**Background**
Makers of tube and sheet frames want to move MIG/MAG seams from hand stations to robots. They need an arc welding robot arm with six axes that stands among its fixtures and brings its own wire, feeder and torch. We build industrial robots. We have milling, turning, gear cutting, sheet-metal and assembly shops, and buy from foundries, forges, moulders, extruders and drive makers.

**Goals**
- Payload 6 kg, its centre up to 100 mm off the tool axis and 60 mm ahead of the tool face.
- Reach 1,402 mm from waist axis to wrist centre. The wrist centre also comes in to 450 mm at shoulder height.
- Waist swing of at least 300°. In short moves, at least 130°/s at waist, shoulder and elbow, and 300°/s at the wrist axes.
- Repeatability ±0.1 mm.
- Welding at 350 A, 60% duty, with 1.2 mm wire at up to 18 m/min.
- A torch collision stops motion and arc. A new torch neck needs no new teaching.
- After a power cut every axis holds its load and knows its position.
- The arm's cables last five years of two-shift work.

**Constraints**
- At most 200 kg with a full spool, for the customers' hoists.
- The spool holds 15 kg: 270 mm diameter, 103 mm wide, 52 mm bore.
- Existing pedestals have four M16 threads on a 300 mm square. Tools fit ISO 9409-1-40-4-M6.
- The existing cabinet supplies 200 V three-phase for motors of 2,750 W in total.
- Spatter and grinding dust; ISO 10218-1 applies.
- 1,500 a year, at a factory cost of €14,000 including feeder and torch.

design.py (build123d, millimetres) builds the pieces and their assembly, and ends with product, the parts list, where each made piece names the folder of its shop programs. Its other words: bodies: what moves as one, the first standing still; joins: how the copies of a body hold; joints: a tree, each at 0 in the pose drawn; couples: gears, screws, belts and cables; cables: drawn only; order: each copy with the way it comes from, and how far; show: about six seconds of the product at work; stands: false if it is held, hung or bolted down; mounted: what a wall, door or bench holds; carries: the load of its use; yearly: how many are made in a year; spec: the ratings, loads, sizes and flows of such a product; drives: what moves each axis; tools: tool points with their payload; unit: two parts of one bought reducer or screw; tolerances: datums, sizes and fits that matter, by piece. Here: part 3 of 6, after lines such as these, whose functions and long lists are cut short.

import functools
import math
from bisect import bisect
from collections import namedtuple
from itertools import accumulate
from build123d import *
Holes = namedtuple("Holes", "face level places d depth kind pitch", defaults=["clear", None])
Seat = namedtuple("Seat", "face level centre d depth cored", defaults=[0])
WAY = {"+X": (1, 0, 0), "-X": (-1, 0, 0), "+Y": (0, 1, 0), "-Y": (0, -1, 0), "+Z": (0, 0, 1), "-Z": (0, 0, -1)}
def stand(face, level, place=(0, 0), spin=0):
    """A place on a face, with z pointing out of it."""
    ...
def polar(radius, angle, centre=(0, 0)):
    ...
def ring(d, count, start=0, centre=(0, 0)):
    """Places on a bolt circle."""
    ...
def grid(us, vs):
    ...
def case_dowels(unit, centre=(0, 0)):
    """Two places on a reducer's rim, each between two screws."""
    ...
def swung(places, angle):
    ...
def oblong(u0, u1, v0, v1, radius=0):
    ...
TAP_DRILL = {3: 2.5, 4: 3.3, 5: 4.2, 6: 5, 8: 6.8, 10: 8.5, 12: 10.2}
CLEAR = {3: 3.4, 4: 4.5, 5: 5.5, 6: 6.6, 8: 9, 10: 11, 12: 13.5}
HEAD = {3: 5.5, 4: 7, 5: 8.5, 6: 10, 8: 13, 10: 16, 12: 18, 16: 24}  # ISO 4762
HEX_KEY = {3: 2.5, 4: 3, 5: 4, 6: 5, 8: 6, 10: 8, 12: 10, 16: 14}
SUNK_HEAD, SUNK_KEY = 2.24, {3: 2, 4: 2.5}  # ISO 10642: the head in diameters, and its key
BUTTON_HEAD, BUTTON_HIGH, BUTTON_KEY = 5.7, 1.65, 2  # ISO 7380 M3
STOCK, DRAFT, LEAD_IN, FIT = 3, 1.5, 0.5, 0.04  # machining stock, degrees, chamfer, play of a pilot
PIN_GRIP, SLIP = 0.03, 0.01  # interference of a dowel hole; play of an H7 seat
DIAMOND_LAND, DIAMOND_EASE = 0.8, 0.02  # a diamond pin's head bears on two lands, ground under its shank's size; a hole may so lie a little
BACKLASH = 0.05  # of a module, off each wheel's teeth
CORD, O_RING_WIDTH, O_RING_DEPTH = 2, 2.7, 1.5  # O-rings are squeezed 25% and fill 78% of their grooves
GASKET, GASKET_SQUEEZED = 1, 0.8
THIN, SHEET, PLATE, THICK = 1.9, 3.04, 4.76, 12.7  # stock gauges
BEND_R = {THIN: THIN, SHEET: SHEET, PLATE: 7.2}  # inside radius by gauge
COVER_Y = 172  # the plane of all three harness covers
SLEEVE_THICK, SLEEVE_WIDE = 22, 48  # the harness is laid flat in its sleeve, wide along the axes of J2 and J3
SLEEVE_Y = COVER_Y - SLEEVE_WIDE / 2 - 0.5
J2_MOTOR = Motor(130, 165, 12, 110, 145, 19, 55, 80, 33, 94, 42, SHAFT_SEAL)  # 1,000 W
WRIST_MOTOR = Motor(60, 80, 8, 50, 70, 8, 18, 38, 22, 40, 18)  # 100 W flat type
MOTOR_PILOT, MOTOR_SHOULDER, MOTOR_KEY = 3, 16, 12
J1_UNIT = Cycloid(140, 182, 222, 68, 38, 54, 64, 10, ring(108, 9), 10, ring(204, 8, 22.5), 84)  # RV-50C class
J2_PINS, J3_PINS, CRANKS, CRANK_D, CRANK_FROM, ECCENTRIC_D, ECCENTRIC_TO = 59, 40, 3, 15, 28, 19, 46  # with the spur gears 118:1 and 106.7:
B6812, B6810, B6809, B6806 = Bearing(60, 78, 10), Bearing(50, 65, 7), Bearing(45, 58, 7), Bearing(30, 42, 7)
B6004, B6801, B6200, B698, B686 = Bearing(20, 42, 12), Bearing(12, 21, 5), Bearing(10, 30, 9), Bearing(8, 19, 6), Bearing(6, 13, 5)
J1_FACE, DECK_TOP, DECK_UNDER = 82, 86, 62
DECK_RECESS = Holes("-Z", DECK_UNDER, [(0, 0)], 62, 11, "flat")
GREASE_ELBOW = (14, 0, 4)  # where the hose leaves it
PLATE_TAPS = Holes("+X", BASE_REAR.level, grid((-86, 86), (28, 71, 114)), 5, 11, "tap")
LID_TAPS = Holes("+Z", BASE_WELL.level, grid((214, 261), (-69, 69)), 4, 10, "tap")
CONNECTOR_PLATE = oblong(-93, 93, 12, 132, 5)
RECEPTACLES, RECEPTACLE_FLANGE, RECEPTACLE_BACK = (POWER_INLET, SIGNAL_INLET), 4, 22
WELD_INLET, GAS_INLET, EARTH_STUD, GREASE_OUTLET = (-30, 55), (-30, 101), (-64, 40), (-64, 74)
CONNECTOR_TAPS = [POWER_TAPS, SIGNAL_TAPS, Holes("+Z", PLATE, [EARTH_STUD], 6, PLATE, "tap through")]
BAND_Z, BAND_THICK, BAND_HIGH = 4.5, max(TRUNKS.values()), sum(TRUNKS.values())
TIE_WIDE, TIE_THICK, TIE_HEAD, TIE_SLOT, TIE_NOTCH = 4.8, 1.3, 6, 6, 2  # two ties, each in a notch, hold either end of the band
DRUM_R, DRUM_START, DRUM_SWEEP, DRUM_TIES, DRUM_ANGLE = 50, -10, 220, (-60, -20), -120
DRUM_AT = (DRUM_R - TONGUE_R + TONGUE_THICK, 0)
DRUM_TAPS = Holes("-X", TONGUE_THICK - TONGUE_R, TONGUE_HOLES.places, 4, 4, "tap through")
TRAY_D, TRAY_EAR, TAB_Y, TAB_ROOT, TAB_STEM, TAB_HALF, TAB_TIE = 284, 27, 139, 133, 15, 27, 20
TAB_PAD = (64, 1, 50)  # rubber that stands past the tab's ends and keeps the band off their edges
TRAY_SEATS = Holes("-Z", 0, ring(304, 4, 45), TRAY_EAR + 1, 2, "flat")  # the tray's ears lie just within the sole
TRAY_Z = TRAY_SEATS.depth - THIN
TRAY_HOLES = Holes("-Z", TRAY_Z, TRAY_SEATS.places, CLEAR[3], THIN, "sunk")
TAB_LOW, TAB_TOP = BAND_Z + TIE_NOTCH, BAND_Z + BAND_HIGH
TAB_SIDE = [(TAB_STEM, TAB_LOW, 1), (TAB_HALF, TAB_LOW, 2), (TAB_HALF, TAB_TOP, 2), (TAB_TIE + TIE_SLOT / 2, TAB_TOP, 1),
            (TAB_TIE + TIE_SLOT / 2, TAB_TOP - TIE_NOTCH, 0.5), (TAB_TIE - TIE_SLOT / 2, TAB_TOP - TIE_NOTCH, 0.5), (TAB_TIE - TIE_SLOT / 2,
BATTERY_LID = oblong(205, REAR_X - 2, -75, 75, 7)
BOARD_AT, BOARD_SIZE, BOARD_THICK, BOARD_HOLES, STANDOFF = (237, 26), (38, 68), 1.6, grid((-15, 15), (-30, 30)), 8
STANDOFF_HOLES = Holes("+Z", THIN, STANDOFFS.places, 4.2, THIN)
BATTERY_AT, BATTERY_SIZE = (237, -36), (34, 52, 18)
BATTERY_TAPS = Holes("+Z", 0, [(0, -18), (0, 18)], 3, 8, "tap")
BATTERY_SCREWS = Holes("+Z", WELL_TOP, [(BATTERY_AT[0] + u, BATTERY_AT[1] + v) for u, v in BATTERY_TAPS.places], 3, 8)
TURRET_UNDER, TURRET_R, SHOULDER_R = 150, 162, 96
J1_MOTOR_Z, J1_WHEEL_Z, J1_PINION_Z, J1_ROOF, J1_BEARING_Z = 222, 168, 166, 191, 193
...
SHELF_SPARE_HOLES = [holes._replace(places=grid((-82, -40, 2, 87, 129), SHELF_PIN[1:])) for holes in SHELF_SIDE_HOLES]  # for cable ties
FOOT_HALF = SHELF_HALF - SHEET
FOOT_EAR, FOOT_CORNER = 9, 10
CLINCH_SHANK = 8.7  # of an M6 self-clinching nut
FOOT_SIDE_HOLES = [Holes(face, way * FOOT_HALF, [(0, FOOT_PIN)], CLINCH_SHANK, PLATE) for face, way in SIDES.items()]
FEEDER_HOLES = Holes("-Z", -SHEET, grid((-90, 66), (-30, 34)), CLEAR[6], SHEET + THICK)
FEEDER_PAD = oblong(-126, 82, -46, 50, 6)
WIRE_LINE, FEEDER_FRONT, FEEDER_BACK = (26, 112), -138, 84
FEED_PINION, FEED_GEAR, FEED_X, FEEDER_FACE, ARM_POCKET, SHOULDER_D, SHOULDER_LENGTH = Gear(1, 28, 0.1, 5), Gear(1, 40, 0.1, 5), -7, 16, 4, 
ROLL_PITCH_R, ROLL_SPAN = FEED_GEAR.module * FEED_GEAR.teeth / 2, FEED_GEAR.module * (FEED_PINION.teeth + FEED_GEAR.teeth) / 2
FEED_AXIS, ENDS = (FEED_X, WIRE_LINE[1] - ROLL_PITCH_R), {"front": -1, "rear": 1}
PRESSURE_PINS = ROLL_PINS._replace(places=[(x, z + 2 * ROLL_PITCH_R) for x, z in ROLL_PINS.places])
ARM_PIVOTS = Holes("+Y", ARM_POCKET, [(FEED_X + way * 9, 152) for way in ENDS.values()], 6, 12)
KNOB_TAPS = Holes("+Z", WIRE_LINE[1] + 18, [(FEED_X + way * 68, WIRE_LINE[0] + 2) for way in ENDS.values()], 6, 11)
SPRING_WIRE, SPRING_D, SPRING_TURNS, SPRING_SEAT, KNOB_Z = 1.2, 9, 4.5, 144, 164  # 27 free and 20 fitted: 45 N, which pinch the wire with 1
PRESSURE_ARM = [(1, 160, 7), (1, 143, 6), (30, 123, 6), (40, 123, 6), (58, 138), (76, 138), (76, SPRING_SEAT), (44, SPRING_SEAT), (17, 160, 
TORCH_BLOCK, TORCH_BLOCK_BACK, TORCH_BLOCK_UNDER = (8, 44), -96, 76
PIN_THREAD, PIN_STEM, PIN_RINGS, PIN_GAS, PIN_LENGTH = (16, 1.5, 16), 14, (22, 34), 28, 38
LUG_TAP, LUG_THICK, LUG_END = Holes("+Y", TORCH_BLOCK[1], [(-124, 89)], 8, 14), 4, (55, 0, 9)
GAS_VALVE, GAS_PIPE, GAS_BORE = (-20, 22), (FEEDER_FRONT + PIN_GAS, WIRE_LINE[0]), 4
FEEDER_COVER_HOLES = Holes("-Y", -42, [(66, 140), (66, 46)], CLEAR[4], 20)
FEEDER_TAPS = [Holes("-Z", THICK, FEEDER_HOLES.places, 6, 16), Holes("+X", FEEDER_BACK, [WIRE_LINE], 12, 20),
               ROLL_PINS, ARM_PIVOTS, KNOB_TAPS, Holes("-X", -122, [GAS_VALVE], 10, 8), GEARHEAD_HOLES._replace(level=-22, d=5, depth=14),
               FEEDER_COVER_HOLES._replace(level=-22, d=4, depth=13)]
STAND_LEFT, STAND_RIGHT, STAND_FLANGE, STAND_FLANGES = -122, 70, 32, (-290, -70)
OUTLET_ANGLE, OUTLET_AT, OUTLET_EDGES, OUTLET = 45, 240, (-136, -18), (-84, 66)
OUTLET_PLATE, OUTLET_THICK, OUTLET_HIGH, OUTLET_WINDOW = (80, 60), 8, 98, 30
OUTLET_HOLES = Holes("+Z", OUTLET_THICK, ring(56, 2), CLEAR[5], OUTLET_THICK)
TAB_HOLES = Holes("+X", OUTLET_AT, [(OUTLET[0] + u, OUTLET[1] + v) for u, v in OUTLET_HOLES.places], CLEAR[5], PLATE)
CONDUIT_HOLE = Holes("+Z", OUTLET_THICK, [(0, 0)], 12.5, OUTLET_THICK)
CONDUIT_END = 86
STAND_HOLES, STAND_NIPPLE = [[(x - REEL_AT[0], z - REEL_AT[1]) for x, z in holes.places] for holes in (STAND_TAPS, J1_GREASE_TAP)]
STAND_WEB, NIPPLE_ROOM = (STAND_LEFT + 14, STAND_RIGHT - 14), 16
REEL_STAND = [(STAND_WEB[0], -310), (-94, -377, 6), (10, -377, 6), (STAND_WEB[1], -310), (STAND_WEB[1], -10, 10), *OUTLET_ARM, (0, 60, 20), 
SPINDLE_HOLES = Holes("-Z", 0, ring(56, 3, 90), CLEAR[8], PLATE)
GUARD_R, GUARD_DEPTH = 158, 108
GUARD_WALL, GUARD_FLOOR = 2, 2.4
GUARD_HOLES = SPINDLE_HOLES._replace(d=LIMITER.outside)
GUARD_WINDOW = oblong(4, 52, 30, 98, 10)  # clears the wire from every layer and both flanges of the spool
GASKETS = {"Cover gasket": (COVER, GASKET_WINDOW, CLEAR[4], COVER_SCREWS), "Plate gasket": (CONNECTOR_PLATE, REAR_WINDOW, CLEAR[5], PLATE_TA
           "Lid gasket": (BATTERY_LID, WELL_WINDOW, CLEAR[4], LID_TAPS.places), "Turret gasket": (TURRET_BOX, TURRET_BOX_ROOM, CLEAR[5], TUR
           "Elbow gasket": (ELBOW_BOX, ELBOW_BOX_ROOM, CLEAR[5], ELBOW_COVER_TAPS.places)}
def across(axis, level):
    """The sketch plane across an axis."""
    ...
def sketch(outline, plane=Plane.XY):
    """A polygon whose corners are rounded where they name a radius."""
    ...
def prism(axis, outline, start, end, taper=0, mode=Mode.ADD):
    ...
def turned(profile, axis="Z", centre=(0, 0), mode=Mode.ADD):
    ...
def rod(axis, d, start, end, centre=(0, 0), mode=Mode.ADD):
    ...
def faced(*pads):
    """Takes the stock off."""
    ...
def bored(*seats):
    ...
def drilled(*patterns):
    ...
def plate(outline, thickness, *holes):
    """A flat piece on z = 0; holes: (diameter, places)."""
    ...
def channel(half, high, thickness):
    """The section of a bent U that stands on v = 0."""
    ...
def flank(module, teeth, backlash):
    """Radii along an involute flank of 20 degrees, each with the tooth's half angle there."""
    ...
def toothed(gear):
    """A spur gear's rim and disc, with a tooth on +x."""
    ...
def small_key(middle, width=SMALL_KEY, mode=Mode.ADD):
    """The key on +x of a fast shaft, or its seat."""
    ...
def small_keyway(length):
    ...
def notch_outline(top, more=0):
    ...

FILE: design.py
def make_trunnion():
    with BuildPart() as trunnion:
        turned([(0, TRUNNION_END), *TRUNNION_OUTSIDE, (0, TRUNNION_TOP)])
        bored(Seat("-Z", TRUNNION_END, (0, 0), TRUNNION_SEAT, B698.width), Seat("+Z", TRUNNION_TOP, (0, 0), TRUNNION_SEAT, B698.width))
        drilled(Holes("+Z", TRUNNION_TOP, [(0, 0)], TRUNNION_BORE, TRUNNION_TOP), TRUNNION_HOLES)
    return trunnion.part


def make_cross_shaft():
    with BuildPart() as shaft:
        turned([(0, CROSS_SHAFT[0][1]), *CROSS_SHAFT, (0, CROSS_SHAFT[-1][1])])
        for middle in CROSS_SHAFT_KEYS:
            small_key(middle, KEYSEAT_W, Mode.SUBTRACT)
    return shaft.part


def make_pulley():
    with BuildPart() as pulley:
        rod("Z", 2 * PULLEY[0][0], 0, PULLEY_RIM)
        with BuildSketch(Plane.XY.offset(PULLEY_RIM)) as teeth:
            Circle(PULLEY_R)
            with PolarLocations(GROOVE_R, PULLEY_TEETH):
                Circle(GROOVE_W / 2, mode=Mode.SUBTRACT)
            fillet(teeth.vertices(), TOOTH_ROUND)
        extrude(amount=PULLEY_WIDTH - PULLEY_RIM)
        bored(Seat("-Z", 0, (0, 0), SHAFT_D, PULLEY_WIDTH))
        small_keyway(PULLEY_WIDTH)
        drilled(PULLEY_SET)
    return pulley.part


def make_bearing_spacer():
    with BuildPart() as spacer:
        turned(oblong(WAVE_BOSS / 2, SPACER_D / 2, 0, SPACER_LENGTH))
        turned(oblong(SPACER_WAIST / 2, SPACER_D, SPACER_LAND, SPACER_LENGTH - SPACER_LAND), mode=Mode.SUBTRACT)
        drilled(SPACER_HOLES)
    return spacer.part


def make_tool_flange():
    """Its face is ISO 9409-1-40-4-M6."""
    with BuildPart() as flange:
        turned([(0, TOOL_BACK), *TOOL_FLANGE, (0, 0)])
        bored(Seat("+Z", 0, (0, 0), TOOL_RECESS, -TOOL_WEB), Seat("-Z", TOOL_BACK, (0, 0), WAVE_HUB, 2))
        drilled(TOOL_TAPS, TOOL_DOWEL, J6_HUB_HOLES, TOOL_GAUGE)
    return flange.part


# ================================================================ torch
def make_torch_adapter():
    """Mates with ISO 9409-1-40-4-M6."""
    with BuildPart() as adapter:
        turned([(0, ADAPTER[0][1]), *ADAPTER, (0, ADAPTER_THICK)])
        faced(ADAPTER_SLOT)
        drilled(ADAPTER_HOLES, ADAPTER_DOWEL, ADAPTER_TAPS)
    return adapter.part


def make_torch_bracket():
    with BuildPart() as bracket:
        prism("Y", BRACKET, -BRACKET_HALF, BRACKET_HALF)
        drilled(*BRACKET_SINKS, BRACKET_ROOT, BRACKET_LEG)
    return bracket.part


def make_torch_holder():
    with BuildPart() as holder:
        turned([(0, HOLDER_FROM), *HOLDER, (0, HOLDER_TO)])
        bored(Seat("+Z", HOLDER_TO, (0, 0), HOLDER_BORE, HOLDER_TO - HOLDER_FROM))
        faced(HOLDER_PAD)
        drilled(HOLDER_TAPS, HOLDER_SET, HOLDER_DOWEL)
    return holder.part


def make_current_tube():
    with BuildPart() as tube:
        turned([(NECK_BORE / 2, TUBE_BACK), *CURRENT_TUBE, (NECK_BORE / 2, TUBE_FRONT)])
    return tube.part


def make_neck_socket():
    with BuildPart() as socket:
        turned(oblong(NECK_BORE / 2, SOCKET_R, 0, SOCKET_LENGTH))
        bored(Seat("-Z", 0, (0, 0), TUBE_D + BRAZE_GAP, SOCKET_BRAZE))
        drilled(SOCKET_RING_SEAT, SOCKET_PIN, SOCKET_DOWELS, NECK_TAPS)
    return socket.part


def make_neck_foot():
    """Brazed to the straight neck; its dowel holes clock the bend, and its face carries the current."""
    with BuildPart() as foot:
        turned([(NECK_BORE / 2, 0), *NECK_FOOT_OUTSIDE, (NECK_BORE / 2, NECK_FOOT)])
        bored(Seat("+Z", NECK_FOOT, (0, 0), NECK_D + BRAZE_GAP, NECK_FOOT - NECK_FLOOR))
        drilled(NECK_HOLES, NECK_DOWELS)
    return foot.part


def neck_tube(d, wall, start, end=NECK_END):
    with BuildPart() as neck:
        with BuildLine(Plane.YZ):
            straight = Line((0, start), (0, NECK_STRAIGHT))
            bow = JernArc(straight @ 1, (0, 1), NECK_R, -NECK_ANGLE)
            PolarLine(bow @ 1, end, 90 - NECK_ANGLE)
        with BuildSketch(Plane.XY.offset(start)):
            Circle(d / 2)
            Circle(d / 2 - wall, mode=Mode.SUBTRACT)
        sweep()
    return neck.part


def make_torch_neck():
    return neck_tube(NECK_D, NECK_WALL, 0)


def make_neck_jacket():
    return neck_tube(JACKET_D, JACKET_WALL, JACKET_FROM, JACKET_END)


def make_tip_holder():
    with BuildPart() as holder:
        turned([(0, TIP_HOLDER[0][1]), *TIP_HOLDER, (0, TIP_SEAT)])
        drilled(Holes("+Z", TIP_SEAT, [(0, 0)], TAP_DRILL[6], TIP_SEAT - TIP_HOLDER[0][1]), GAS_WAY, TIP_TAP, *GAS_HOLES)
    return holder.part


# ================================================================ sheet and plate
def make_connector_plate():
    with BuildPart() as cover:
        plate(CONNECTOR_PLATE, PLATE, (CLEAR[5], PLATE_TAPS.places), *[(inlet.shell + 1, [inlet.place]) for inlet in RECEPTACLES],
              (24.5, [WELD_INLET]), (10.5, [GAS_INLET, GREASE_OUTLET]))
        drilled(*CONNECTOR_TAPS)
    return cover.part


def make_battery_lid():
    with BuildPart() as lid:
        plate(BATTERY_LID, THIN, (CLEAR[4], LID_TAPS.places), (CLEAR[3], BATTERY_SCREWS.places))
        drilled(STANDOFF_HOLES)
    return lid.part


def make_turret_cover():
    with BuildPart() as cover:
        plate(TURRET_BOX, SHEET, (CLEAR[5], TURRET_COVER_TAPS.places + TURRET_CLAMP_HOLES.places), (10.5, [BREATHER_AT]))
    return cover.part

def make_arm_cover():
    with BuildPart() as cover:
        plate(ARM_COVER, SHEET, (CLEAR[5], ARM_COVER_TAPS.places + ARM_CLAMP_HOLES.places))
    return cover.part


def make_elbow_cover():
    with BuildPart() as cover:
        plate(ELBOW_BOX, SHEET, (CLEAR[5], ELBOW_COVER_TAPS.places + ELBOW_CLAMP_HOLES.places))
    return cover.part


def make_gasket(outline, window, d, places):
    opening = sketch(window)
    with BuildPart() as gasket:
        plate(outline, GASKET, (d, places))
        extrude(opening, GASKET, mode=Mode.SUBTRACT)
    return gasket.part


def make_cover_gasket():
    return make_gasket(*GASKETS["Cover gasket"])


def make_plate_gasket():
    return make_gasket(*GASKETS["Plate gasket"])


def make_lid_gasket():
    return make_gasket(*GASKETS["Lid gasket"])


def make_turret_gasket():
    return make_gasket(*GASKETS["Turret gasket"])


def make_elbow_gasket():
    return make_gasket(*GASKETS["Elbow gasket"])


def make_index_plate():
    with BuildPart() as index:
        turned(oblong(INDEX_R, TURRET_R, 0, PLATE))
        prism("Z", oblong(-2 * TURRET_R, 0, -INDEX_HALF, INDEX_HALF), 0, PLATE, mode=Mode.INTERSECT)
        fillet(index.edges().filter_by(Axis.Z), 2)
        drilled(INDEX_HOLES)
    return index.part


def make_harness_clamp():
    """A saddle that holds the sleeve on edge and presses it against a cover."""
    r, deep = SLEEVE_THICK / 2, SLEEVE_WIDE - CLAMP_SQUEEZE
    with BuildPart() as clamp:
        plate([(-CLAMP_HALF, 0), (-CLAMP_HALF, -CLAMP_HIGH, 22), (CLAMP_HALF, -CLAMP_HIGH, 22), (CLAMP_HALF, 0), (r, 0), (r, -deep, r - 0.5), (-r, -deep, r - 0.5), (-r, 0)], THICK)
        drilled(CLAMP_TAPS)
    return clamp.part


def drum_arc(start, sweep, low, high, mode=Mode.ADD):
    """A stretch of the drum's wall, clockwise from an angle."""
    plane = Plane(stand("+Z", 0, DRUM_AT, start) * Plane.XZ.location)
    revolve(sketch(oblong(DRUM_R - SHEET, DRUM_R, low, high), plane), Axis(plane.origin, WAY["-Z"]), sweep, mode=mode)


def make_cable_drum():
    """The core of J1's cable spiral."""
    slot = math.degrees(TIE_SLOT / (DRUM_R - SHEET / 2))
    with BuildPart() as drum:
        drum_arc(DRUM_START, DRUM_SWEEP, BAND_Z, BAND_Z + BAND_HIGH)
        for angle, level in grid(DRUM_TIES, (BAND_Z, BAND_Z + BAND_HIGH - TIE_NOTCH)):
            drum_arc(angle + slot / 2, slot, level, level + TIE_NOTCH, Mode.SUBTRACT)
        drilled(DRUM_TAPS)
    return drum.part


def tray_floor():
    with BuildSketch() as floor:
        Circle(TRAY_D / 2)
        with Locations(*TRAY_SEATS.places):
            Circle(TRAY_EAR / 2)
        with Locations((0, TAB_ROOT)):
            Rectangle(2 * (TAB_HALF + 3), TRAY_D, align=(Align.CENTER, Align.MIN), mode=Mode.SUBTRACT)
    return floor.sketch


def tab_outline(foot):
    side = [(TAB_STEM, foot, 0), *TAB_SIDE]
    return [*side, *[(-x, z, radius) for x, z, radius in side[::-1]]]


def make_cable_tray():
    """Closes the base under the spiral; the band's fixed end is tied to its tab."""
    floor, top, inside = tray_floor(), TRAY_Z + THIN, TAB_Y - THIN
    with BuildPart() as tray:
        prism("X", [(TAB_ROOT, TRAY_Z), (TAB_Y, TRAY_Z, BEND_R[THIN] + THIN), (TAB_Y, TAB_TOP), (inside, TAB_TOP), (inside, top, BEND_R[THIN]), (TAB_ROOT, top)], -TAB_HALF, TAB_HALF)
        prism("Y", tab_outline(TRAY_Z), TAB_ROOT, TAB_Y, mode=Mode.INTERSECT)
        extrude(Pos(0, 0, TRAY_Z) * floor, THIN)
        drilled(TRAY_HOLES)
    return tray.part


def make_motor_plate():
    """Slides in its slots to tension the belt."""
    with BuildPart() as motor_plate:
        with BuildSketch():
            RectangleRounded(*MOTOR_PLATE, 6)
            Circle(WRIST_MOTOR.pilot / 2 + 0.15, mode=Mode.SUBTRACT)
            with Locations(*WRIST_MOTOR_HOLES.places):
                Circle(CLEAR[4] / 2, mode=Mode.SUBTRACT)
            with Locations(*PLATE_SLOTS):
                SlotCenterToCenter(3, CLEAR[4], mode=Mode.SUBTRACT)
        extrude(amount=SHEET)
    return motor_plate.part


def make_feeder_shelf():
    with BuildPart() as shelf:
        prism("X", channel(SHELF_HALF, -SHELF_EDGE, SHEET), -SHELF_LENGTH / 2, SHELF_LENGTH / 2)
        drilled(FEEDER_HOLES, *SHELF_SIDE_HOLES, *SHELF_SPARE_HOLES)
    return shelf.part


def make_shelf_foot():
    half, top = FOOT_WIDE / 2, FOOT_PIN + FOOT_EAR
    with BuildPart() as foot:
        prism("X", channel(FOOT_HALF, top, PLATE), -half, half)
        prism("Y", [(-half, 0), (half, 0), (half, top, FOOT_CORNER), (-half, top, FOOT_CORNER)], -SHELF_HALF, SHELF_HALF, mode=Mode.INTERSECT)
        drilled(Holes("+Z", PLATE, grid((0,), FOOT_SCREWS_Y), CLEAR[6], PLATE), *FOOT_SIDE_HOLES)
    return foot.part


def make_feeder_insulator():
    with BuildPart() as insulator:
        plate(FEEDER_PAD, THICK, (13, FEEDER_HOLES.places))
    return insulator.part


def make_reel_stand():
    """A channel on the turret, with an arm whose bent end carries the conduit."""
    bend, middle, half = BEND_R[PLATE] + PLATE, (STAND_LEFT + STAND_RIGHT) / 2, (STAND_RIGHT - STAND_LEFT) / 2
    with BuildPart() as tab:
        prism("Y", [(OUTLET_AT - 20, 0), (OUTLET_AT, 0, bend), (OUTLET_AT, OUTLET_HIGH), (OUTLET_AT - PLATE, OUTLET_HIGH), (OUTLET_AT - PLATE, PLATE, BEND_R[PLATE]), (OUTLET_AT - 20, PLATE)], *OUTLET_EDGES)
        drilled(Holes("+X", OUTLET_AT, [OUTLET], OUTLET_WINDOW, PLATE), TAB_HOLES)
    with BuildPart() as reel_stand:
        plate(REEL_STAND, PLATE, (CLEAR[8], STAND_HOLES + SPINDLE_HOLES.places), (NIPPLE_ROOM, STAND_NIPPLE))
        prism("Y", [(middle + u, PLATE + v, *r) for u, v, *r in channel(half, -STAND_FLANGE, PLATE)], *STAND_FLANGES)
        add(tab.part, rotation=(0, 0, OUTLET_ANGLE))
    return reel_stand.part


def make_conduit_insulator():
    with BuildPart() as insulator:
        with BuildSketch():
            RectangleRounded(*OUTLET_PLATE, 5)
        extrude(amount=OUTLET_THICK)
        drilled(OUTLET_HOLES, CONDUIT_HOLE)
    return insulator.part


def guard_form(wall=0, floor=0):
    """The guard's drum, that far inside its outer face."""
    return [(0, floor), (GUARD_R - 6 - wall, floor, 12 - wall), (GUARD_R - wall, GUARD_DEPTH), (0, GUARD_DEPTH)]


def make_spool_guard():
    with BuildPart() as guard:
        turned(guard_form())
        turned(guard_form(GUARD_WALL, GUARD_FLOOR), mode=Mode.SUBTRACT)
        prism("X", GUARD_WINDOW, GUARD_R - 20, GUARD_R, mode=Mode.SUBTRACT)
        drilled(GUARD_HOLES)
    return guard.part


def make_battery_board():
    with BuildPart() as board:
        plate(oblong(-BOARD_SIZE[0] / 2, BOARD_SIZE[0] / 2, -BOARD_SIZE[1] / 2, BOARD_SIZE[1] / 2), BOARD_THICK, (3.2, BOARD_HOLES))
    return board.part


# ================================================================ bought drives
def motor_section(motor):
    """A square with its corners cut back to clear the screws."""
    half, notch = motor.side / 2 - 0.5, motor.circle / 2 / math.sqrt(2) - HEAD[motor_screw(motor)] / 2 - 0.5
    corner = [(half, notch - motor.side / 40, motor.side / 40), (notch, notch, motor.side / 20), (notch - motor.side / 40, half, motor.side / 40)]
    return [place for turn in (0, 90, 180, 270) for place in swung(corner, turn)]


def motor_screw(motor):
    return 8 if motor.side > 100 else 4


def shaft_tap(motor):
    return Holes("-Z", -motor.out, [(0, 0)], 6, 16, "tap")


def motor_sockets(motor):
    """Where the power lead and the encoder lead plug in; both leave toward +x."""
    back = motor.stator + motor.brake
    if motor is WRIST_MOTOR:
        return (-14, 24, back + 5), (-14, -24, back + 5)
    return (motor.side * 2 / 3, 0, motor.stator + motor.side / 16), (motor.cap_d / 2 + motor.side / 6, 0, back + motor.cap / 2)


def motor_bearings(motor):
    """The size of the rotor's two bearings, and the levels at which they stand."""
    size = B6004 if motor.shaft > SHAFT_D else B698
    return size, (motor.flange + 3 - size.width, motor.stator + motor.brake - size.width - 1)


def make_unit_bearing(size):
    """A bearing inside a bought unit, as one ring."""
    return make_ring(size.bore + 0.06, size.outside, size.width)


def make_motor_bearing(motor):
    return make_unit_bearing(motor_bearings(motor)[0])


def make_stator(motor):
    """Flange, housing and winding, with the power socket. The flange's face is z = 0."""
    half, (x, _, z), size = motor.side / 2, motor_sockets(motor)[0], motor.side / 9
    race, (front, _) = motor_bearings(motor)
    with BuildPart() as stator:
        prism("Z", oblong(-half, half, -half, half), 0, motor.flange)
        rod("Z", motor.corner, 0, motor.flange, mode=Mode.INTERSECT)
        prism("Z", motor_section(motor), motor.flange, motor.stator)
        rod("Z", motor.pilot - FIT, -MOTOR_PILOT, 0)
        if motor is not WRIST_MOTOR:
            prism("X", oblong(-size, size, z - size, z + size, size / 3), half - 0.5, x)
        rod("Z", half + 1, motor.flange + 4, motor.stator - 4, mode=Mode.SUBTRACT)
        rod("Z", race.outside, front, front + race.width, mode=Mode.SUBTRACT)
        if motor.seal:
            rod("Z", motor.seal.outside, -MOTOR_PILOT, 0.5 - MOTOR_PILOT + motor.seal.width, mode=Mode.SUBTRACT)
        rod("Z", motor.shaft + 0.06, -MOTOR_PILOT, motor.stator, mode=Mode.SUBTRACT)
        drilled(Holes("+Z", motor.flange, ring(motor.circle, 4, 45), 4 if motor is WRIST_MOTOR else CLEAR[motor_screw(motor)], motor.flange))
    return stator.part


def make_rotor(motor):
    """Shaft with its key, magnets, brake disc and code disc."""
    back = motor.stator + motor.brake
    race, levels = motor_bearings(motor)
    with BuildPart() as rotor:
        rod("Z", motor.shaft, -motor.out, back + 6)
        chamfer(rotor.edges().sort_by(Axis.Z)[0], LEAD_IN)
        for level in levels:
            rod("Z", race.bore, level + 0.1, level + race.width - 0.1)
        rod("Z", motor.side / 2, motor.flange + 4.1, motor.stator - 4.1)
        rod("Z", motor.side / 2, motor.stator + 1, motor.stator + 5)
        rod("Z", motor.cap_d * 0.6, back + 5, back + 6)
        if motor.shaft > SHAFT_D:
            prism("X", oblong(-KEY_W / 2, KEY_W / 2, 3 - motor.out, 28 - motor.out, KEY_W / 2 - 0.1), 0, KEYWAY_TO - 0.3)
            rod("Z", motor.shaft + 3, -MOTOR_SHOULDER, -MOTOR_PILOT - 1)
            drilled(shaft_tap(motor))
        else:
            small_key(-MOTOR_KEY)
    return rotor.part


def make_brake(motor):
    back = motor.stator + motor.brake
    race, (_, rear) = motor_bearings(motor)
    with BuildPart() as brake:
        prism("Z", motor_section(motor), motor.stator, back)
        rod("Z", motor.side / 2 + 1, motor.stator, motor.stator + 5.3, mode=Mode.SUBTRACT)
        rod("Z", motor.shaft + 1, motor.stator, back, mode=Mode.SUBTRACT)
        rod("Z", race.outside, rear, rear + race.width, mode=Mode.SUBTRACT)
        if motor is WRIST_MOTOR:
            for x, y, z in motor_sockets(motor):
                prism("Z", oblong(x - 6, x, y - 4, y + 4), back, z + 5)
    return brake.part


def make_encoder(motor):
    back, r, (x, _, z) = motor.stator + motor.brake, motor.cap_d / 2, motor_sockets(motor)[1]
    with BuildPart() as encoder:
        turned([(0, back), (r, back), (r - 1, back + motor.cap, r / 8), (0, back + motor.cap)])
        if motor is not WRIST_MOTOR:
            rod("X", motor.cap / 2, 0, x, (0, z))
        rod("Z", motor.cap_d * 0.8, back, back + motor.cap / 2, mode=Mode.SUBTRACT)
    return encoder.part


def races(unit):
    """Inner and outer radius of a cycloidal reducer's main bearings, and the levels at which they stand."""
    return unit.hub / 2 - 4, unit.hub / 2 + 5, (18, unit.length - 16)


def crank_circle(unit):
    return unit.spur.module * (unit.pinion.teeth + unit.spur.teeth)


def make_carrier(unit):
    """Its mounting face, grooved for an O-ring, is z = 0. Shaft and cycloid discs are one solid."""
    r, (waist, _, levels) = (unit.hub - FIT) / 2, races(unit)
    with BuildPart() as carrier:
        turned([(unit.bore / 2, 0), (r - LEAD_IN, 0), (r, LEAD_IN), (r, levels[0]), (waist, levels[0]), (waist, levels[1] + 10), (r, levels[1] + 10), (r, unit.length), (unit.bore / 2, unit.length)])
        if unit is J1_UNIT:
            rod("Z", unit.bore + 8, unit.length - 16, unit.length - 6, mode=Mode.SUBTRACT)
        else:
            for d, start in ((CRANK_D + 0.06, CRANK_FROM - 0.05), (unit.spur.module * (unit.spur.teeth + 3), unit.spur.start - 0.5)):
                drilled(Holes("+Z", unit.length, ring(crank_circle(unit), CRANKS), d, unit.length - start))
            drilled(Holes("+Z", ECCENTRIC_TO + 0.05, ring(crank_circle(unit), CRANKS), ECCENTRIC_D + 0.06, ECCENTRIC_TO - CRANK_FROM + 0.1))
        turned(oblong(unit.o_ring / 2 + CORD - O_RING_WIDTH, unit.o_ring / 2 + CORD, 0, O_RING_DEPTH), mode=Mode.SUBTRACT)
        drilled(Holes("-Z", 0, unit.hub_places, unit.hub_screw, 20, "tap"))
    return carrier.part


def make_case(unit):
    """The pin ring with its flange; on the solid units its end is a face for an O-ring."""
    r, (_, seat, levels) = (unit.body - FIT) / 2, races(unit)
    with BuildPart() as case:
        turned([(seat, 8), (r, 8), (r, unit.rim_from), (unit.rim / 2, unit.rim_from), (unit.rim / 2, unit.rim_to), (r, unit.rim_to), (r, unit.length - 1), (r - 1, unit.length),
                (seat, unit.length), (seat, levels[1]), (seat - 4, levels[1]), (seat - 4, levels[0] + 10), (seat, levels[0] + 10)])
        if unit is not J1_UNIT:
            turned(oblong(seat - 3, r - 1, unit.length, unit.length + 1.5))
            drilled(Holes("+Z", unit.rim_to, case_dowels(unit), CASE_DOWEL_D + PIN_GRIP, CASE_DOWEL_OUT + 1))
        drilled(Holes("+Z", unit.rim_to, unit.rim_places, CLEAR[10] if unit is J1_UNIT else unit.rim_screw, unit.rim_to - unit.rim_from))
    return case.part


def make_main_bearing(unit):
    waist, seat, _ = races(unit)
    return make_ring(2 * waist + 0.06, 2 * seat, 10)


def make_output_seal(unit):
    return make_lip_seal(unit.hub, 2 * races(unit)[1], 7)


def make_crank(unit):
    """One of the cranks that the input gear turns; its eccentrics are one round collar."""
    with BuildPart() as crank:
        toothed(unit.spur)
        rod("Z", CRANK_D, CRANK_FROM, unit.spur.end)
        rod("Z", ECCENTRIC_D, CRANK_FROM, ECCENTRIC_TO)
    return crank.part


def make_input_gear(unit, depth):
    """Keyed on the motor's shaft, which carries it, and drawn against the shaft's end by a bolt."""
    r, root = unit.bore / 2 - 1, unit.pinion.module * (unit.pinion.teeth / 2 - 1.5)
    with BuildPart() as gear:
        toothed(unit.pinion)
        turned([(0, -8), (r, -8), (r, unit.pinion.start - 12), (root, unit.pinion.start), (0, unit.pinion.start)])
        bored(Seat("-Z", -8, (0, 0), J2_MOTOR.shaft, depth + 8))
        prism("Z", oblong(0, KEYWAY_TO, -KEY_W / 2, KEY_W / 2), -8, depth, mode=Mode.SUBTRACT)
        drilled(draw_hole(unit))
    return gear.part


def draw_hole(unit):
    return Holes("+Z", unit.length, [(0, 0)], CLEAR[6], unit.length)


def make_centre_gear():
    """The hollow input of the J1 reducer."""
    r, length, top = J1_UNIT.bore / 2 - 0.03, J1_UNIT.length, J1_WHEEL_Z - J1_FACE
    with BuildPart() as gear:
        turned([(J1_INPUT_BORE / 2, 30), (r, 30), (r, length - 15.9), (r + 3, length - 15.9), (r + 3, length - 6.1), (r, length - 6.1), (r, top - 12),
                (J1_INPUT_FLANGE / 2, top - 12), (J1_INPUT_FLANGE / 2, top), ((J1_SPIGOT - FIT) / 2, top), ((J1_SPIGOT - FIT) / 2, top + 3), (J1_INPUT_BORE / 2, top + 3)])
        drilled(J1_WHEEL_TAPS)
    return gear.part


def make_j4_circular_spline():
    """The output: the toothed ring and the crossed roller's inner race as one solid."""
    r, bore = (J4_OUTPUT - FIT) / 2, J4_CUP / 2 + J4_CUP_WALL + 0.05
    with BuildPart() as spline:
        turned([(bore, 33), (r, 33), (r, 34), (40, 34), (40, 41), (r, 41), (r, J4_OUTPUT_FACE - LEAD_IN), (r - LEAD_IN, J4_OUTPUT_FACE), (bore, J4_OUTPUT_FACE)])
        drilled(J4_OUTPUT_TAPS)
    return spline.part


def make_j4_flexspline():
    """The hat and the crossed roller's outer race as one solid."""
    r, cup, start, end = (J4_RIM - FIT) / 2, J4_CUP / 2, ROLL_SHOULDER - J4_RIM_THICK, J4_OUTPUT_FACE - 0.5
    with BuildPart() as spline:
        turned([(cup, start), (r, start), (r, ROLL_SHOULDER - LEAD_IN), (r - LEAD_IN, ROLL_SHOULDER), (44, ROLL_SHOULDER), (44, 41), (47, 41), (47, 34), (44, 34),
                (44, start + J4_CUP_WALL), (cup + J4_CUP_WALL, start + J4_CUP_WALL), (cup + J4_CUP_WALL, end), (cup, end)])
        drilled(Holes("-Z", start, J4_RIM_TAPS.places, CLEAR[4], J4_RIM_THICK))
    return spline.part


def make_j4_wave_generator():
    start, r, cam = J4_SOCKET + CASE_FRONT - J4_WHEEL_X, (J4_NECK_D - FIT) / 2, J4_CUP / 2 - 0.03
    nose, end = B6809.bore / 2, J4_NOSE + B6809.width
    with BuildPart() as generator:
        turned([(J4_BORE / 2, start), (r - LEAD_IN, start), (r, start + LEAD_IN), (r, 41), (cam, 41), (cam, 50, 0.5), (nose + 1.5, 50), (nose + 1.5, J4_NOSE),
                (nose, J4_NOSE), (nose, end - LEAD_IN), (nose - LEAD_IN, end), (J4_BORE / 2, end)])
        for turn in (0, 90):
            prism("Z", swung(oblong(J4_NECK_D / 2 - 1, J4_NECK_D, -10, 10), turn), start, start + 13, mode=Mode.SUBTRACT)
    return generator.part


def make_flexspline(holes):
    """Output hub and cup of a size 17 unit; the output face is z = 0."""
    r = (WAVE_HUB - FIT) / 2
    with BuildPart() as spline:
        turned([(0, 0), (r - LEAD_IN, 0), (r, LEAD_IN), (r, WAVE_ROLLER), (20, WAVE_ROLLER), (20, WAVE_ROLLER + 6), (r, WAVE_ROLLER + 6), (r, 24), (21, 24), (21, 15), (0, 15)])
        rod("Z", B686.outside, WAVE_NOSE, WAVE_NOSE + B686.width, mode=Mode.SUBTRACT)
        drilled(holes)
    return spline.part


def make_circular_spline(rim, holes, bore):
    """The case of a size 17 unit, with its flange; bore: of its back wall."""
    r, race, lip, top = (WAVE_BODY - FIT) / 2, WAVE_SEAL.outside / 2, WAVE_BOSS / 2 - 0.15, 24.5 + B6801.width
    with BuildPart() as spline:
        turned([(race, 3), (r - LEAD_IN, 3), (r, 3 + LEAD_IN), (r, WAVE_BACK), (lip, WAVE_BACK), (lip, top), (bore / 2, top), (bore / 2, 24.5), (22.3, 24.5),
                (22.3, WAVE_ROLLER + 6), (race, WAVE_ROLLER + 6), (race, WAVE_ROLLER), (24.5, WAVE_ROLLER), (24.5, WAVE_ROLLER - 1), (race, WAVE_ROLLER - 1)])
        turned(oblong(r - 1, rim / 2, holes.level - holes.depth, holes.level))
        drilled(holes)
    return spline.part


def make_wave_generator(steps):
    """Nose, cam and keyed input shaft of a size 17 unit; steps: (diameter, up to level)."""
    with BuildPart() as generator:
        rod("Z", B686.bore, WAVE_NOSE, 20)
        rod("Z", B686.bore + 2, WAVE_NOSE + B686.width + 0.05, 20)
        rod("Z", 41.94, 16.1, 23.9)
        rod("Z", B6801.bore + 2, 20, 24.45)
        for d, level in steps:
            rod("Z", d, 20, level)
        chamfer(generator.edges().sort_by(Axis.Z)[-1], LEAD_IN)
        small_key(steps[-2][1] + 6)
    return generator.part


def make_mitre_gear():
    """A stock straight bevel gear of 45 degrees, its apex at the origin and a tooth on +x."""
    cone = MITRE.module * MITRE.teeth / math.sqrt(2)
    teeth, inner = MITRE.teeth * math.sqrt(2), 1 - MITRE.end / cone
    side = [polar(r, 180 / teeth - a) for r, a in flank(MITRE.module, teeth, 2 * BACKLASH)]
    side.append((side[-1][0] + 0.5, side[-1][1] + 0.15))
    heel = [Vector(u / math.sqrt(2), v, (2 * cone - u) / math.sqrt(2)) for u, v in side + [(u, -v) for u, v in side[::-1]]]
    gap = Solid.make_loft([Wire.make_polygon([p * k for p in heel]) for k in (inner - 0.1, 1.1)], ruled=True)
    tip, root = [((cone + h) / math.sqrt(2), (cone - h) / math.sqrt(2)) for h in (MITRE.module, -2 * MITRE.module)]
    with BuildPart() as gear:
        turned([(0, root[1] * inner), (root[0] * inner, root[1] * inner), (tip[0] * inner, tip[1] * inner), tip, root, (9, root[1]), (9, MITRE_BACK - 2), (7, MITRE_BACK), (0, MITRE_BACK)])
        with PolarLocations(0, MITRE.teeth, 180 / MITRE.teeth):
            add(gap, mode=Mode.SUBTRACT)
        bored(Seat("+Z", MITRE_BACK, (0, 0), SHAFT_D, MITRE_BACK))
        small_keyway(MITRE_BACK)
        drilled(Holes("+X", 9, [(0, MITRE_SCREW)], 4, 6))
    return gear.part


def make_belt(span):
    """An endless HTD belt."""
    with BuildPart() as belt:
        with BuildSketch():
            with Locations((span / 2, 0)):
                SlotCenterToCenter(span, 2 * (PULLEY_R + BELT_T))
                SlotCenterToCenter(span, 2 * PULLEY_R, mode=Mode.SUBTRACT)
        extrude(amount=BELT_W)
    return belt.part


# ================================================================ standard parts
@functools.cache
def make_screw(d, length):
    """ISO 4762."""
    r = HEAD[d] / 2
    with BuildPart() as screw:
        turned([(0, -length), (d / 2 - 0.4, -length), (d / 2, 0.4 - length), (d / 2, 0), (r, 0), (r, 0.9 * d), (0.9 * r, d), (0, d)])
        prism("Z", hexagon(HEX_KEY[d]), 0.45 * d, d, mode=Mode.SUBTRACT)
    return screw.part


def make_button_screw(d, length):
    """ISO 7380."""
    r = BUTTON_HEAD / 2
    with BuildPart() as screw:
        turned([(0, -length), (d / 2 - 0.4, -length), (d / 2, 0.4 - length), (d / 2, 0), (r, 0), (r, 0.25), (0.65 * r, BUTTON_HIGH, 1.2), (0, BUTTON_HIGH)])
        prism("Z", hexagon(BUTTON_KEY), BUTTON_HIGH - 1, BUTTON_HIGH, mode=Mode.SUBTRACT)
    return screw.part


def make_sunk_screw(d, length):
    """ISO 10642; the head's top is z = 0."""
    r = SUNK_HEAD * d / 2
    with BuildPart() as screw:
        turned([(0, -length), (d / 2 - 0.4, -length), (d / 2, 0.4 - length), (d / 2, d / 2 - r), (r, 0), (0, 0)])
        prism("Z", hexagon(SUNK_KEY[d]), -0.45 * d, 0, mode=Mode.SUBTRACT)
    return screw.part


def make_set_screw(d, length):
    """ISO 4026."""
    with BuildPart() as screw:
        turned([(0, -length), (d / 2 - 0.4, -length), (d / 2, 0.4 - length), (d / 2, 0), (0, 0)])
        prism("Z", hexagon(d / 2), -0.4 * length, 0, mode=Mode.SUBTRACT)
    return screw.part


def make_nut(d, flats, high, collar=0):
    """ISO 4035; with a collar, ISO 7040."""
    with BuildPart() as nut:
        prism("Z", hexagon(flats), 0, high)
        rod("Z", 0.94 * flats, 0, high + collar)
        rod("Z", d, 0, high + collar, mode=Mode.SUBTRACT)
    return nut.part


def hexagon(flats):
    return ring(flats / math.cos(math.radians(30)), 6)


def make_ring(bore, outside, width):
    with BuildPart() as washer:
        turned(oblong(bore / 2, outside / 2, 0, width))
    return washer.part


def make_inner_ring(bearing):
    return make_ring(bearing.bore, bearing.bore + 0.32 * (bearing.outside - bearing.bore), bearing.width)


def make_outer_ring(bearing):
    return make_ring(bearing.bore + 0.32 * (bearing.outside - bearing.bore) + 0.06, bearing.outside, bearing.width)


def make_lip_seal(bore, outside, width):
    inner, outer = bore / 2, outside / 2
    with BuildPart() as seal:
        turned([(inner + 1, 0), (outer, 0), (outer, width), (outer - 1.5, width), (outer - 1.5, 1.5), (inner + 2, 1.5), (inner + 1.5, width - 1), (inner - 0.35, width - 1), (inner - 0.35, width - 2.5)])
    return seal.part


def make_o_ring(bore, cord):
    with BuildPart() as o_ring:
        Torus((bore + cord) / 2, cord / 2)
    return o_ring.part


def make_round(profile, flats=None):
    """A round bought part; flats: (across, from, to) of its hexagon."""
    with BuildPart() as piece:
        turned(profile)
        if flats:
            prism("Z", hexagon(flats[0]), *flats[1:])
            if profile[0][0]:
                rod("Z", 2 * profile[0][0], *flats[1:], mode=Mode.SUBTRACT)
    return piece.part


def make_dowel(d, length):
    return make_round([(0, 0), (0.4 * d, 0), (d / 2, d / 10), (d / 2, length - d / 10), (0.4 * d, length), (0, length)])


def make_diamond_pin(d, length, shank):
    """A round shank, an undercut, and a head that is relieved to two lands, on +x and -x."""
    r, neck, edge = (d - DIAMOND_EASE) / 2, 0.35 * d, d / 10
    relief = [(r, DIAMOND_LAND / 2), (0, 0.45 * d), (-r, DIAMOND_LAND / 2), (-r, d), (r, d)]
    with BuildPart() as pin:
        turned([(0, 0), (d / 2 - edge, 0), (d / 2, edge), (d / 2, shank - edge), (neck, shank - edge), (neck, shank), (r, shank), (r, length - edge), (r - edge, length), (0, length)])
        for turn in (0, 180):
            prism("Z", swung(relief, turn), shank, length, mode=Mode.SUBTRACT)
    return pin.part


def make_wave_washer():
    """It stands on its troughs."""
    rise = (WAVE_WASHER.width + WASHER_PRESS - WASHER_STRIP) / 2
    rims = [Edge.make_spline([(*polar(d / 2, angle), rise * (1 - math.cos(math.radians(WASHER_WAVES * angle)))) for angle in range(0, 360, 10)], periodic=True)
            for d in WAVE_WASHER[:2]]
    with BuildPart() as washer:
        add(Solid.extrude(Face.make_surface_from_curves(*rims), (0, 0, WASHER_STRIP)))
    return washer.part


def make_key():
    """DIN 6885 A."""
    with BuildPart() as key:
        small_key(0)
    return key.part


def make_clinch_nut():
    return make_round([(3, -0.9), (CLINCH_SHANK / 2, -0.9), (CLINCH_SHANK / 2, 0), (5.5, 0), (5.5, 4), (3, 4)])


def make_bumper():
    return make_round([(0, -13), (5, -13), (5, 0), (BUMPER_D / 2, 0), (BUMPER_D / 2, BUMPER_LENGTH, 3), (0, BUMPER_LENGTH)])


def make_grommet(leads):
    r = GROMMET_D / 2
    with BuildPart() as grommet:
        turned([(0, -6), (r - 1, -6), (r + 0.5, -4), (r, -4), (r + 0.5, -2), (r, -2), (r, 0), (GROMMET_RIM / 2, 0), (GROMMET_RIM / 2, 3, 2), (0, 3)])
        for d, place in leads:
            rod("Z", d, -6, 3, place, Mode.SUBTRACT)
    return grommet.part

def make_sleeve_grommet():
    """Fills a box's notch round the sleeve; the cover's gasket closes its slit."""
    r, middle = SLEEVE_THICK / 2, SLEEVE_Y - COVER_Y
    with BuildPart() as grommet:
        prism("Y", notch_outline(-GASKET_SQUEEZED, 0.5), -1, 11)
        prism("Y", notch_outline(-GASKET_SQUEEZED, 3), -3, -1)
        prism("Y", oblong(-r, r, middle - SLEEVE_WIDE / 2, middle + SLEEVE_WIDE / 2, r - 0.1), -3, 11, mode=Mode.SUBTRACT)
        prism("Y", oblong(-6, 6, -5, 0), -3, 11, mode=Mode.SUBTRACT)
    return grommet.part


def make_tab_pad():
    with BuildPart() as pad:
        Box(*TAB_PAD, align=(Align.CENTER, Align.MIN, Align.CENTER))
    return pad.part


def make_tie(sheet, head):
    """Drawn tight round the band and the sheet behind it; head: the middle of its lock."""
    bundle = sketch([(-sheet, TIE_NOTCH), (4, 0), (BAND_THICK, 0, 6), (BAND_THICK, BAND_HIGH, 6), (4, BAND_HIGH), (-sheet, BAND_HIGH - TIE_NOTCH)])
    with BuildPart() as tie:
        with BuildSketch(Plane.XZ):
            add(bundle)
            offset(amount=TIE_THICK)
            with Locations(head):
                RectangleRounded(TIE_HEAD, TIE_HEAD, 1)
            add(bundle, mode=Mode.SUBTRACT)
        extrude(amount=TIE_WIDE / 2, both=True)
    return tie.part


def make_cable_bush():
    r = J4_TUBE_BORE / 2
    return make_round([(r - 1, -6), (r - 0.3, -6), (r + 0.4, -4), (r, -4), (r + 0.4, -2), (r, -2), (r, 0), (J4_TUBE_NOSE / 2, 0), (J4_TUBE_NOSE / 2, 2, 0.8), (r - 1, 2, 1)])


def make_grease_nipple():
    return make_round([(0, -6), (4, -6), (4, 0), (2.5, 5), (2.2, 8), (3.3, 9.5), (2, 12), (0, 12)], (9, 0, 4))


def make_gas_coupling():
    return make_round([(2.5, -21), (4, -21), (4, -11), (5, -11), (5, 0), (6, 6), (6, 16), (2.5, 16)], (17, 0, 6))


def make_grease_elbow():
    """A banjo ring and its hollow screw as one solid."""
    out, _, level = GREASE_ELBOW
    with BuildPart() as elbow:
        turned([(0, -5), (3, -5), (3, 0), (5, 0), (5, DECK_RECESS.depth, 1), (0, DECK_RECESS.depth)])
        rod("X", 6, 0, out, (0, level))
        rod("Z", 4, -5, level + 3, mode=Mode.SUBTRACT)
        rod("X", 3.5, 0, out, (0, level), Mode.SUBTRACT)
        prism("Z", hexagon(4), 2 * level, DECK_RECESS.depth, mode=Mode.SUBTRACT)
    return elbow.part


def make_grease_outlet():
    """A bulkhead union and its cap as one solid."""
    return make_round([(2.5, 10), (2.5, -21), (4, -21), (4, -11), (5, -11), (5, 0), (6.5, 6), (6.5, 14, 1), (0, 14), (0, 10)], (17, 0, 6))


def make_breather():
    return make_round([(2.5, -9), (5, -9), (5, 0), (7, 6), (7, 10), (2.5, 10)], (19, 0, 6))


def make_weld_terminal():
    return make_round([(0, -30), (8, -30), (8, -18), (12, -18), (12, 0), (19, 0), (19, 8), (16, 10), (14, 62, 4), (0, 62)])


def make_connector(inlet):
    """A MIL-DTL-5015 receptacle with its keyed plug and their cable clamps as one solid."""
    half, edge, shell, nut = inlet.square / 2, inlet.flange / 2, inlet.shell / 2, inlet.nut / 2
    with BuildPart() as connector:
        plate(oblong(-edge, edge, -edge, edge, 4), RECEPTACLE_FLANGE, (inlet.hole, grid((-half, half), (-half, half))))
        turned([(0, -RECEPTACLE_BACK), (shell, -RECEPTACLE_BACK), (shell, 14), (nut, 14, 1), (nut, 38, 1), (nut - 4, 38), (nut - 4, 52),
                (nut - 1, 52, 1), (nut - 1, 68, 3), (nut - 10, 74), (0, 74)])
    return connector.part


def make_battery_pack():
    width, length, high = BATTERY_SIZE
    with BuildPart() as pack:
        prism("Y", [(-width / 2, 0), (-width / 2, -high, 8), (width / 2, -high, 8), (width / 2, 0)], -length / 2, length / 2)
        drilled(BATTERY_TAPS)
    return pack.part


# ================================================================ bought welding gear
def make_shock_sensor():
    """Its sprung inner sleeve, which carries the torch and tips in a crash, is one solid with the housing."""
    r = (HOLDER_BORE - FIT) / 2
    with BuildPart() as sensor:
        turned([(SENSOR_BORE / 2, SENSOR_BACK), (r - 1, SENSOR_BACK), (r, SENSOR_BACK + 1), (r, HOLDER_TO), (28.5, HOLDER_TO),
                (28.5, 97, 2), (25, 99), (25, 102), (28, 104), (25, 106), (25, 109),
                (31, 112, 2), (31, 128, 3), (26, SENSOR_END), (SENSOR_BORE / 2, SENSOR_END)])
        drilled(HOLDER_DOWEL._replace(face="-Z", d=SOCKET_PIN.d, depth=DOWEL_DEPTH + 1), SOCKET_PIN._replace(face="+Z", level=SENSOR_END, depth=DOWEL_DEPTH))
    return sensor.part


def make_insulating_bush():
    bore, r = (TUBE_D + FIT) / 2, (SENSOR_BORE - FIT) / 2
    return make_round([(bore, -BUSH_LENGTH), (r - LEAD_IN, -BUSH_LENGTH), (r, LEAD_IN - BUSH_LENGTH), (r, 0), (BUSH_RIM / 2, 0), (BUSH_RIM / 2, BUSH_FLANGE), (bore, BUSH_FLANGE)])


def make_neck_sleeve():
    """Insulates the neck, which carries the welding current, from its jacket."""
    return neck_tube(NECK_D + 2 * (NECK_SLEEVE_WALL - FIT), NECK_SLEEVE_WALL, NECK_FOOT - NECK_FLOOR)


def make_socket_boot():
    """Stretched over socket, foot and collar, and rolled back to reach the neck's screws."""
    top, bore, lip = SOCKET_LENGTH + NECK_FOOT, SOCKET_R - BOOT_STRETCH, NECK_COLLAR.outside / 2 - BOOT_STRETCH
    return make_round([(bore, -BUSH_FLANGE), (SOCKET_R + 1, -BUSH_FLANGE), (SOCKET_R + 1, top + 1, 1.5), (lip, top + 1), (lip, top), (bore, top)])


def make_insulator_liner():
    """Covers the live tip holder, and laps over the neck's sleeve."""
    r = TIP_THREAD[0] / 2
    return make_round([(8.6, -4), (10, -4), (10, 4), (8, 4), (8, 30), (r, 30), (r, TIP_SHOULDER), (8.6, TIP_SHOULDER)])


def make_insulator_jacket():
    r = NOZZLE_THREAD[0] / 2
    return make_round([(8, 4), (10, 4), (10, TIP_COLLAR), (r, TIP_COLLAR), (r, DIFFUSER_AT), (8, DIFFUSER_AT)])


def make_gas_diffuser():
    """Evens the gas out, and keeps spatter from bridging to the nozzle."""
    with BuildPart() as diffuser:
        add(make_ring(*DIFFUSER))
        drilled(Holes("+Z", DIFFUSER.width, ring(13.4, 8), 2.2, DIFFUSER.width))
    return diffuser.part


def make_nozzle():
    r, step = NOZZLE_THREAD[0] / 2, DIFFUSER_AT + DIFFUSER.width + 0.1
    return make_round([(r, TIP_COLLAR), (10.5, TIP_COLLAR), (10.5, NOZZLE_END - 20), (8.5, NOZZLE_END), (7, NOZZLE_END), (8, NOZZLE_END - 20), (8, step), (r, step)])


def make_contact_tip():
    return make_round([(0.7, -5), (1.8, -8), (3, -8), (3, 0), (4, 0), (4, 30), (2.5, 42), (0.7, 42)])


def make_power_pin():
    """The torch cable's end at the feeder; z = 0 is its shoulder. The gas enters between two O-rings."""
    r, stem = PIN_THREAD[0] / 2, PIN_STEM / 2 - 0.05
    with BuildPart() as pin:
        add(make_round([(3.25, -PIN_GAS - 3), (2, -PIN_GAS - 3), (2, -PIN_LENGTH), (stem - 1, -PIN_LENGTH), (stem, 1 - PIN_LENGTH), (stem, -PIN_THREAD[2]), (r, -PIN_THREAD[2]),
                        (r, 0), (9, 8), (9, 18), (3.25, 18)], (22, 0, 8)))
        for level in PIN_RINGS:
            turned(oblong(PIN_STEM / 2 - 1.2, r, -level - 1, 1 - level), mode=Mode.SUBTRACT)
        turned(oblong(5, r, -PIN_GAS - 3, 3 - PIN_GAS), mode=Mode.SUBTRACT)
        rod("Y", 3, -r, r, (0, -PIN_GAS), Mode.SUBTRACT)
    return pin.part


def make_cable_end():
    """The torch cable's end at the torch: it screws down on the current tube's end."""
    r, floor = TUBE_THREAD[0] / 2, SENSOR_BACK - TUBE_BACK
    return make_round([(r, 12), (10.5, 12), (10.5, 36), (3.25, 36), (3.25, floor + 0.75), (6.2, floor + 0.75), (6.2, floor), (r, floor)], (22, 12, 18))


def make_torch_grip():
    return make_round([(3.25, 36), (10.5, 36), (10.5, 18), (15, 18, 2), (15, 70), (12, 150), (3.25, 150)])


def make_feeder_sleeve():
    return make_round([(3.25, 18), (20, 18, 4), (20, 120), (18, 168, 3), (3.25, 168)])


def make_conduit_end():
    return make_round([(2, -16), (6, -16), (6, 0), (10, 8), (10, 70), (11.5, 72), (11.5, CONDUIT_END - 2), (9, CONDUIT_END), (2, CONDUIT_END)], (19, 0, 8))


def torch_block_outline():
    return oblong(*TORCH_BLOCK, TORCH_BLOCK_UNDER, KNOB_TAPS.level, 4)


def make_feeder_frame():
    y, z = WIRE_LINE
    with BuildPart() as frame:
        prism("Z", oblong(-122, 80, -42, 46, 6), THICK, THICK + 18)
        prism("Y", [(-100, 20), (80, 20), (FEEDER_BACK, 156, 6), (-40, 168, 10), (FEEDER_FRONT, 132, 6), (FEEDER_FRONT, 92, 6), (-100, 70, 10)], -22, FEEDER_FACE)
        prism("Y", oblong(-86, 72, 121, 180), ARM_POCKET, FEEDER_FACE, mode=Mode.SUBTRACT)
        prism("X", torch_block_outline(), FEEDER_FRONT, TORCH_BLOCK_BACK, mode=Mode.SUBTRACT)
        for start, end in ((TORCH_BLOCK_BACK, -66), (52, FEEDER_BACK)):
            prism("X", oblong(10, y + 18, z - 18, z + 18, 4), start, end)
        prism("Y", oblong(FEED_X - 10, FEED_X + 10, z - 4, z + 4), 10, y + 4)
        for start, end in ((-66, -54), (FEED_X - 21, FEED_X + 21), (40, 52)):  # the wire's guides reach in between the rolls
            rod("X", 6, start, end, WIRE_LINE)
        rod("X", 2, FEEDER_FRONT, FEEDER_BACK, WIRE_LINE, Mode.SUBTRACT)
        rod("Y", 10.06, -22, FEEDER_FACE, FEED_AXIS, Mode.SUBTRACT)
        rod("X", GAS_BORE, -122, GAS_PIPE[0], GAS_VALVE, Mode.SUBTRACT)
        rod("Y", GAS_BORE + 1, GAS_VALVE[0] - 3, y + 3, (GAS_PIPE[0], GAS_VALVE[1]), Mode.SUBTRACT)
        rod("Z", GAS_BORE, GAS_VALVE[1], THICK + 18, GAS_PIPE, Mode.SUBTRACT)
        rod("Z", 2 * GAS_BORE, THICK + 13, THICK + 18, GAS_PIPE, Mode.SUBTRACT)
        drilled(*FEEDER_TAPS)
    return frame.part


def make_torch_block():
    r, x = PIN_STEM / 2, GAS_PIPE[0]
    with BuildPart() as block:
        prism("X", torch_block_outline(), FEEDER_FRONT, TORCH_BLOCK_BACK)
        for d, depth in ((PIN_THREAD[0], PIN_THREAD[2] + 2.5), (PIN_STEM, PIN_LENGTH + 1), (2, TORCH_BLOCK_BACK - FEEDER_FRONT)):
            rod("X", d, FEEDER_FRONT, FEEDER_FRONT + depth, WIRE_LINE, Mode.SUBTRACT)
        # a groove with sloped sides keeps the pin's O-ring off the gas hole's edge
        turned([(r, x - 4), (r + 0.8, x - 2.2), (r + 0.8, x + 2.2), (r, x + 4), (0, x + 4), (0, x - 4)], "X", WIRE_LINE, Mode.SUBTRACT)
        rod("Z", GAS_BORE, TORCH_BLOCK_UNDER, WIRE_LINE[1], GAS_PIPE, Mode.SUBTRACT)
        rod("Z", 2 * GAS_BORE, TORCH_BLOCK_UNDER, TORCH_BLOCK_UNDER + 5, GAS_PIPE, Mode.SUBTRACT)
        drilled(LUG_TAP)
    return block.part


def make_gas_pipe():
    return make_round(oblong(GAS_BORE / 2, GAS_BORE, THICK + 13, TORCH_BLOCK_UNDER + 5))


def make_weld_lug():
    end, _, level = LUG_END
    with BuildPart() as lug:
        plate([(-10, -10, 9), (26, -10), (26, 10), (-10, 10, 9)], LUG_THICK, (8.4, [(0, 0)]))
        rod("X", 17, 18, end, (0, level))
    return lug.part


def make_feed_pinion():
    with BuildPart() as pinion:
        toothed(FEED_PINION)
        rod("Z", 10, -60, FEED_PINION.end)
    return pinion.part


def make_feed_roll():
    """Gear and roll in one, with a V groove for wire of 1.2; it has 0.2 of end play on its shoulder screw."""
    r, groove, top = ROLL_PITCH_R - 0.2, WIRE_LINE[0] - FEEDER_FACE, SHOULDER_LENGTH - 0.1
    with BuildPart() as roll:
        toothed(FEED_GEAR)
        turned([(0, FEED_GEAR.end), (r - 2, FEED_GEAR.end), (r - 2, FEED_GEAR.end + 0.5), (r, FEED_GEAR.end + 0.5), (r, groove - 0.65),
                (r - 0.65, groove), (r, groove + 0.65), (r, top), (0, top)])
        rod("Z", SHOULDER_D + 0.06, 0, top, mode=Mode.SUBTRACT)
    return roll.part


def make_shoulder_screw():
    """ISO 7379."""
    with BuildPart() as screw:
        turned([(0, -11), (3, -11), (3, 0), (SHOULDER_D / 2, 0), (SHOULDER_D / 2, SHOULDER_LENGTH), (6.5, SHOULDER_LENGTH),
                (6.5, SHOULDER_LENGTH + 5.5, 0.5), (0, SHOULDER_LENGTH + 5.5)])
        prism("Z", hexagon(4), SHOULDER_LENGTH + 2, SHOULDER_LENGTH + 5.5, mode=Mode.SUBTRACT)
    return screw.part


def make_pressure_arm(end):
    """It gives only by the wire's tolerance, so it has no joint."""
    k, way = list(ENDS).index(end), ENDS[end]
    with BuildPart() as arm:
        prism("Y", [(FEED_X + way * u, *rest) for u, *rest in PRESSURE_ARM], ARM_POCKET + 0.1, FEEDER_FACE)
        prism("Y", oblong(FEED_X + way * 60, FEED_X + way * 76, SPRING_SEAT - 6, SPRING_SEAT), FEEDER_FACE, 36)
        rod("Y", 14, FEEDER_FACE, ARM_POCKET + SHOULDER_LENGTH - 0.1, ARM_PIVOTS.places[k])
        rod("Y", SHOULDER_D + 0.06, ARM_POCKET, ARM_POCKET + SHOULDER_LENGTH, ARM_PIVOTS.places[k], Mode.SUBTRACT)
        rod("Z", 7, KNOB_TAPS.level, SPRING_SEAT, KNOB_TAPS.places[k], Mode.SUBTRACT)
        drilled(PRESSURE_PINS)
    return arm.part


def make_pressure_spring():
    high = KNOB_Z - SPRING_SEAT - SPRING_WIRE
    with BuildPart() as spring:
        with BuildLine():
            coil = Helix(high / SPRING_TURNS, high, SPRING_D / 2, (0, 0, SPRING_WIRE / 2))
        with BuildSketch(Plane(coil @ 0, z_dir=coil % 0)):
            Circle(SPRING_WIRE / 2)
        sweep(is_frenet=True)
    return spring.part


def make_feeder_cover():
    """Closes the room for the terminals."""
    floor = THICK + 18
    outline = sketch([(-98, floor), (80, floor), (83, 156, 6), (30, 161), (30, 50, 20), (-98, 50, 4)], across("Y", -22))
    with BuildPart() as cover:
        extrude(outline, 20, dir=WAY["-Y"])
        fillet(cover.edges().group_by(Axis.Y)[0], 3)
        extrude(offset(outline, -2, mode=Mode.PRIVATE), 18, dir=WAY["-Y"], mode=Mode.SUBTRACT)
        for place in FEEDER_COVER_HOLES.places:
            rod("Y", 11, -22, FEEDER_COVER_HOLES.level, place)
        drilled(FEEDER_COVER_HOLES)
    return cover.part
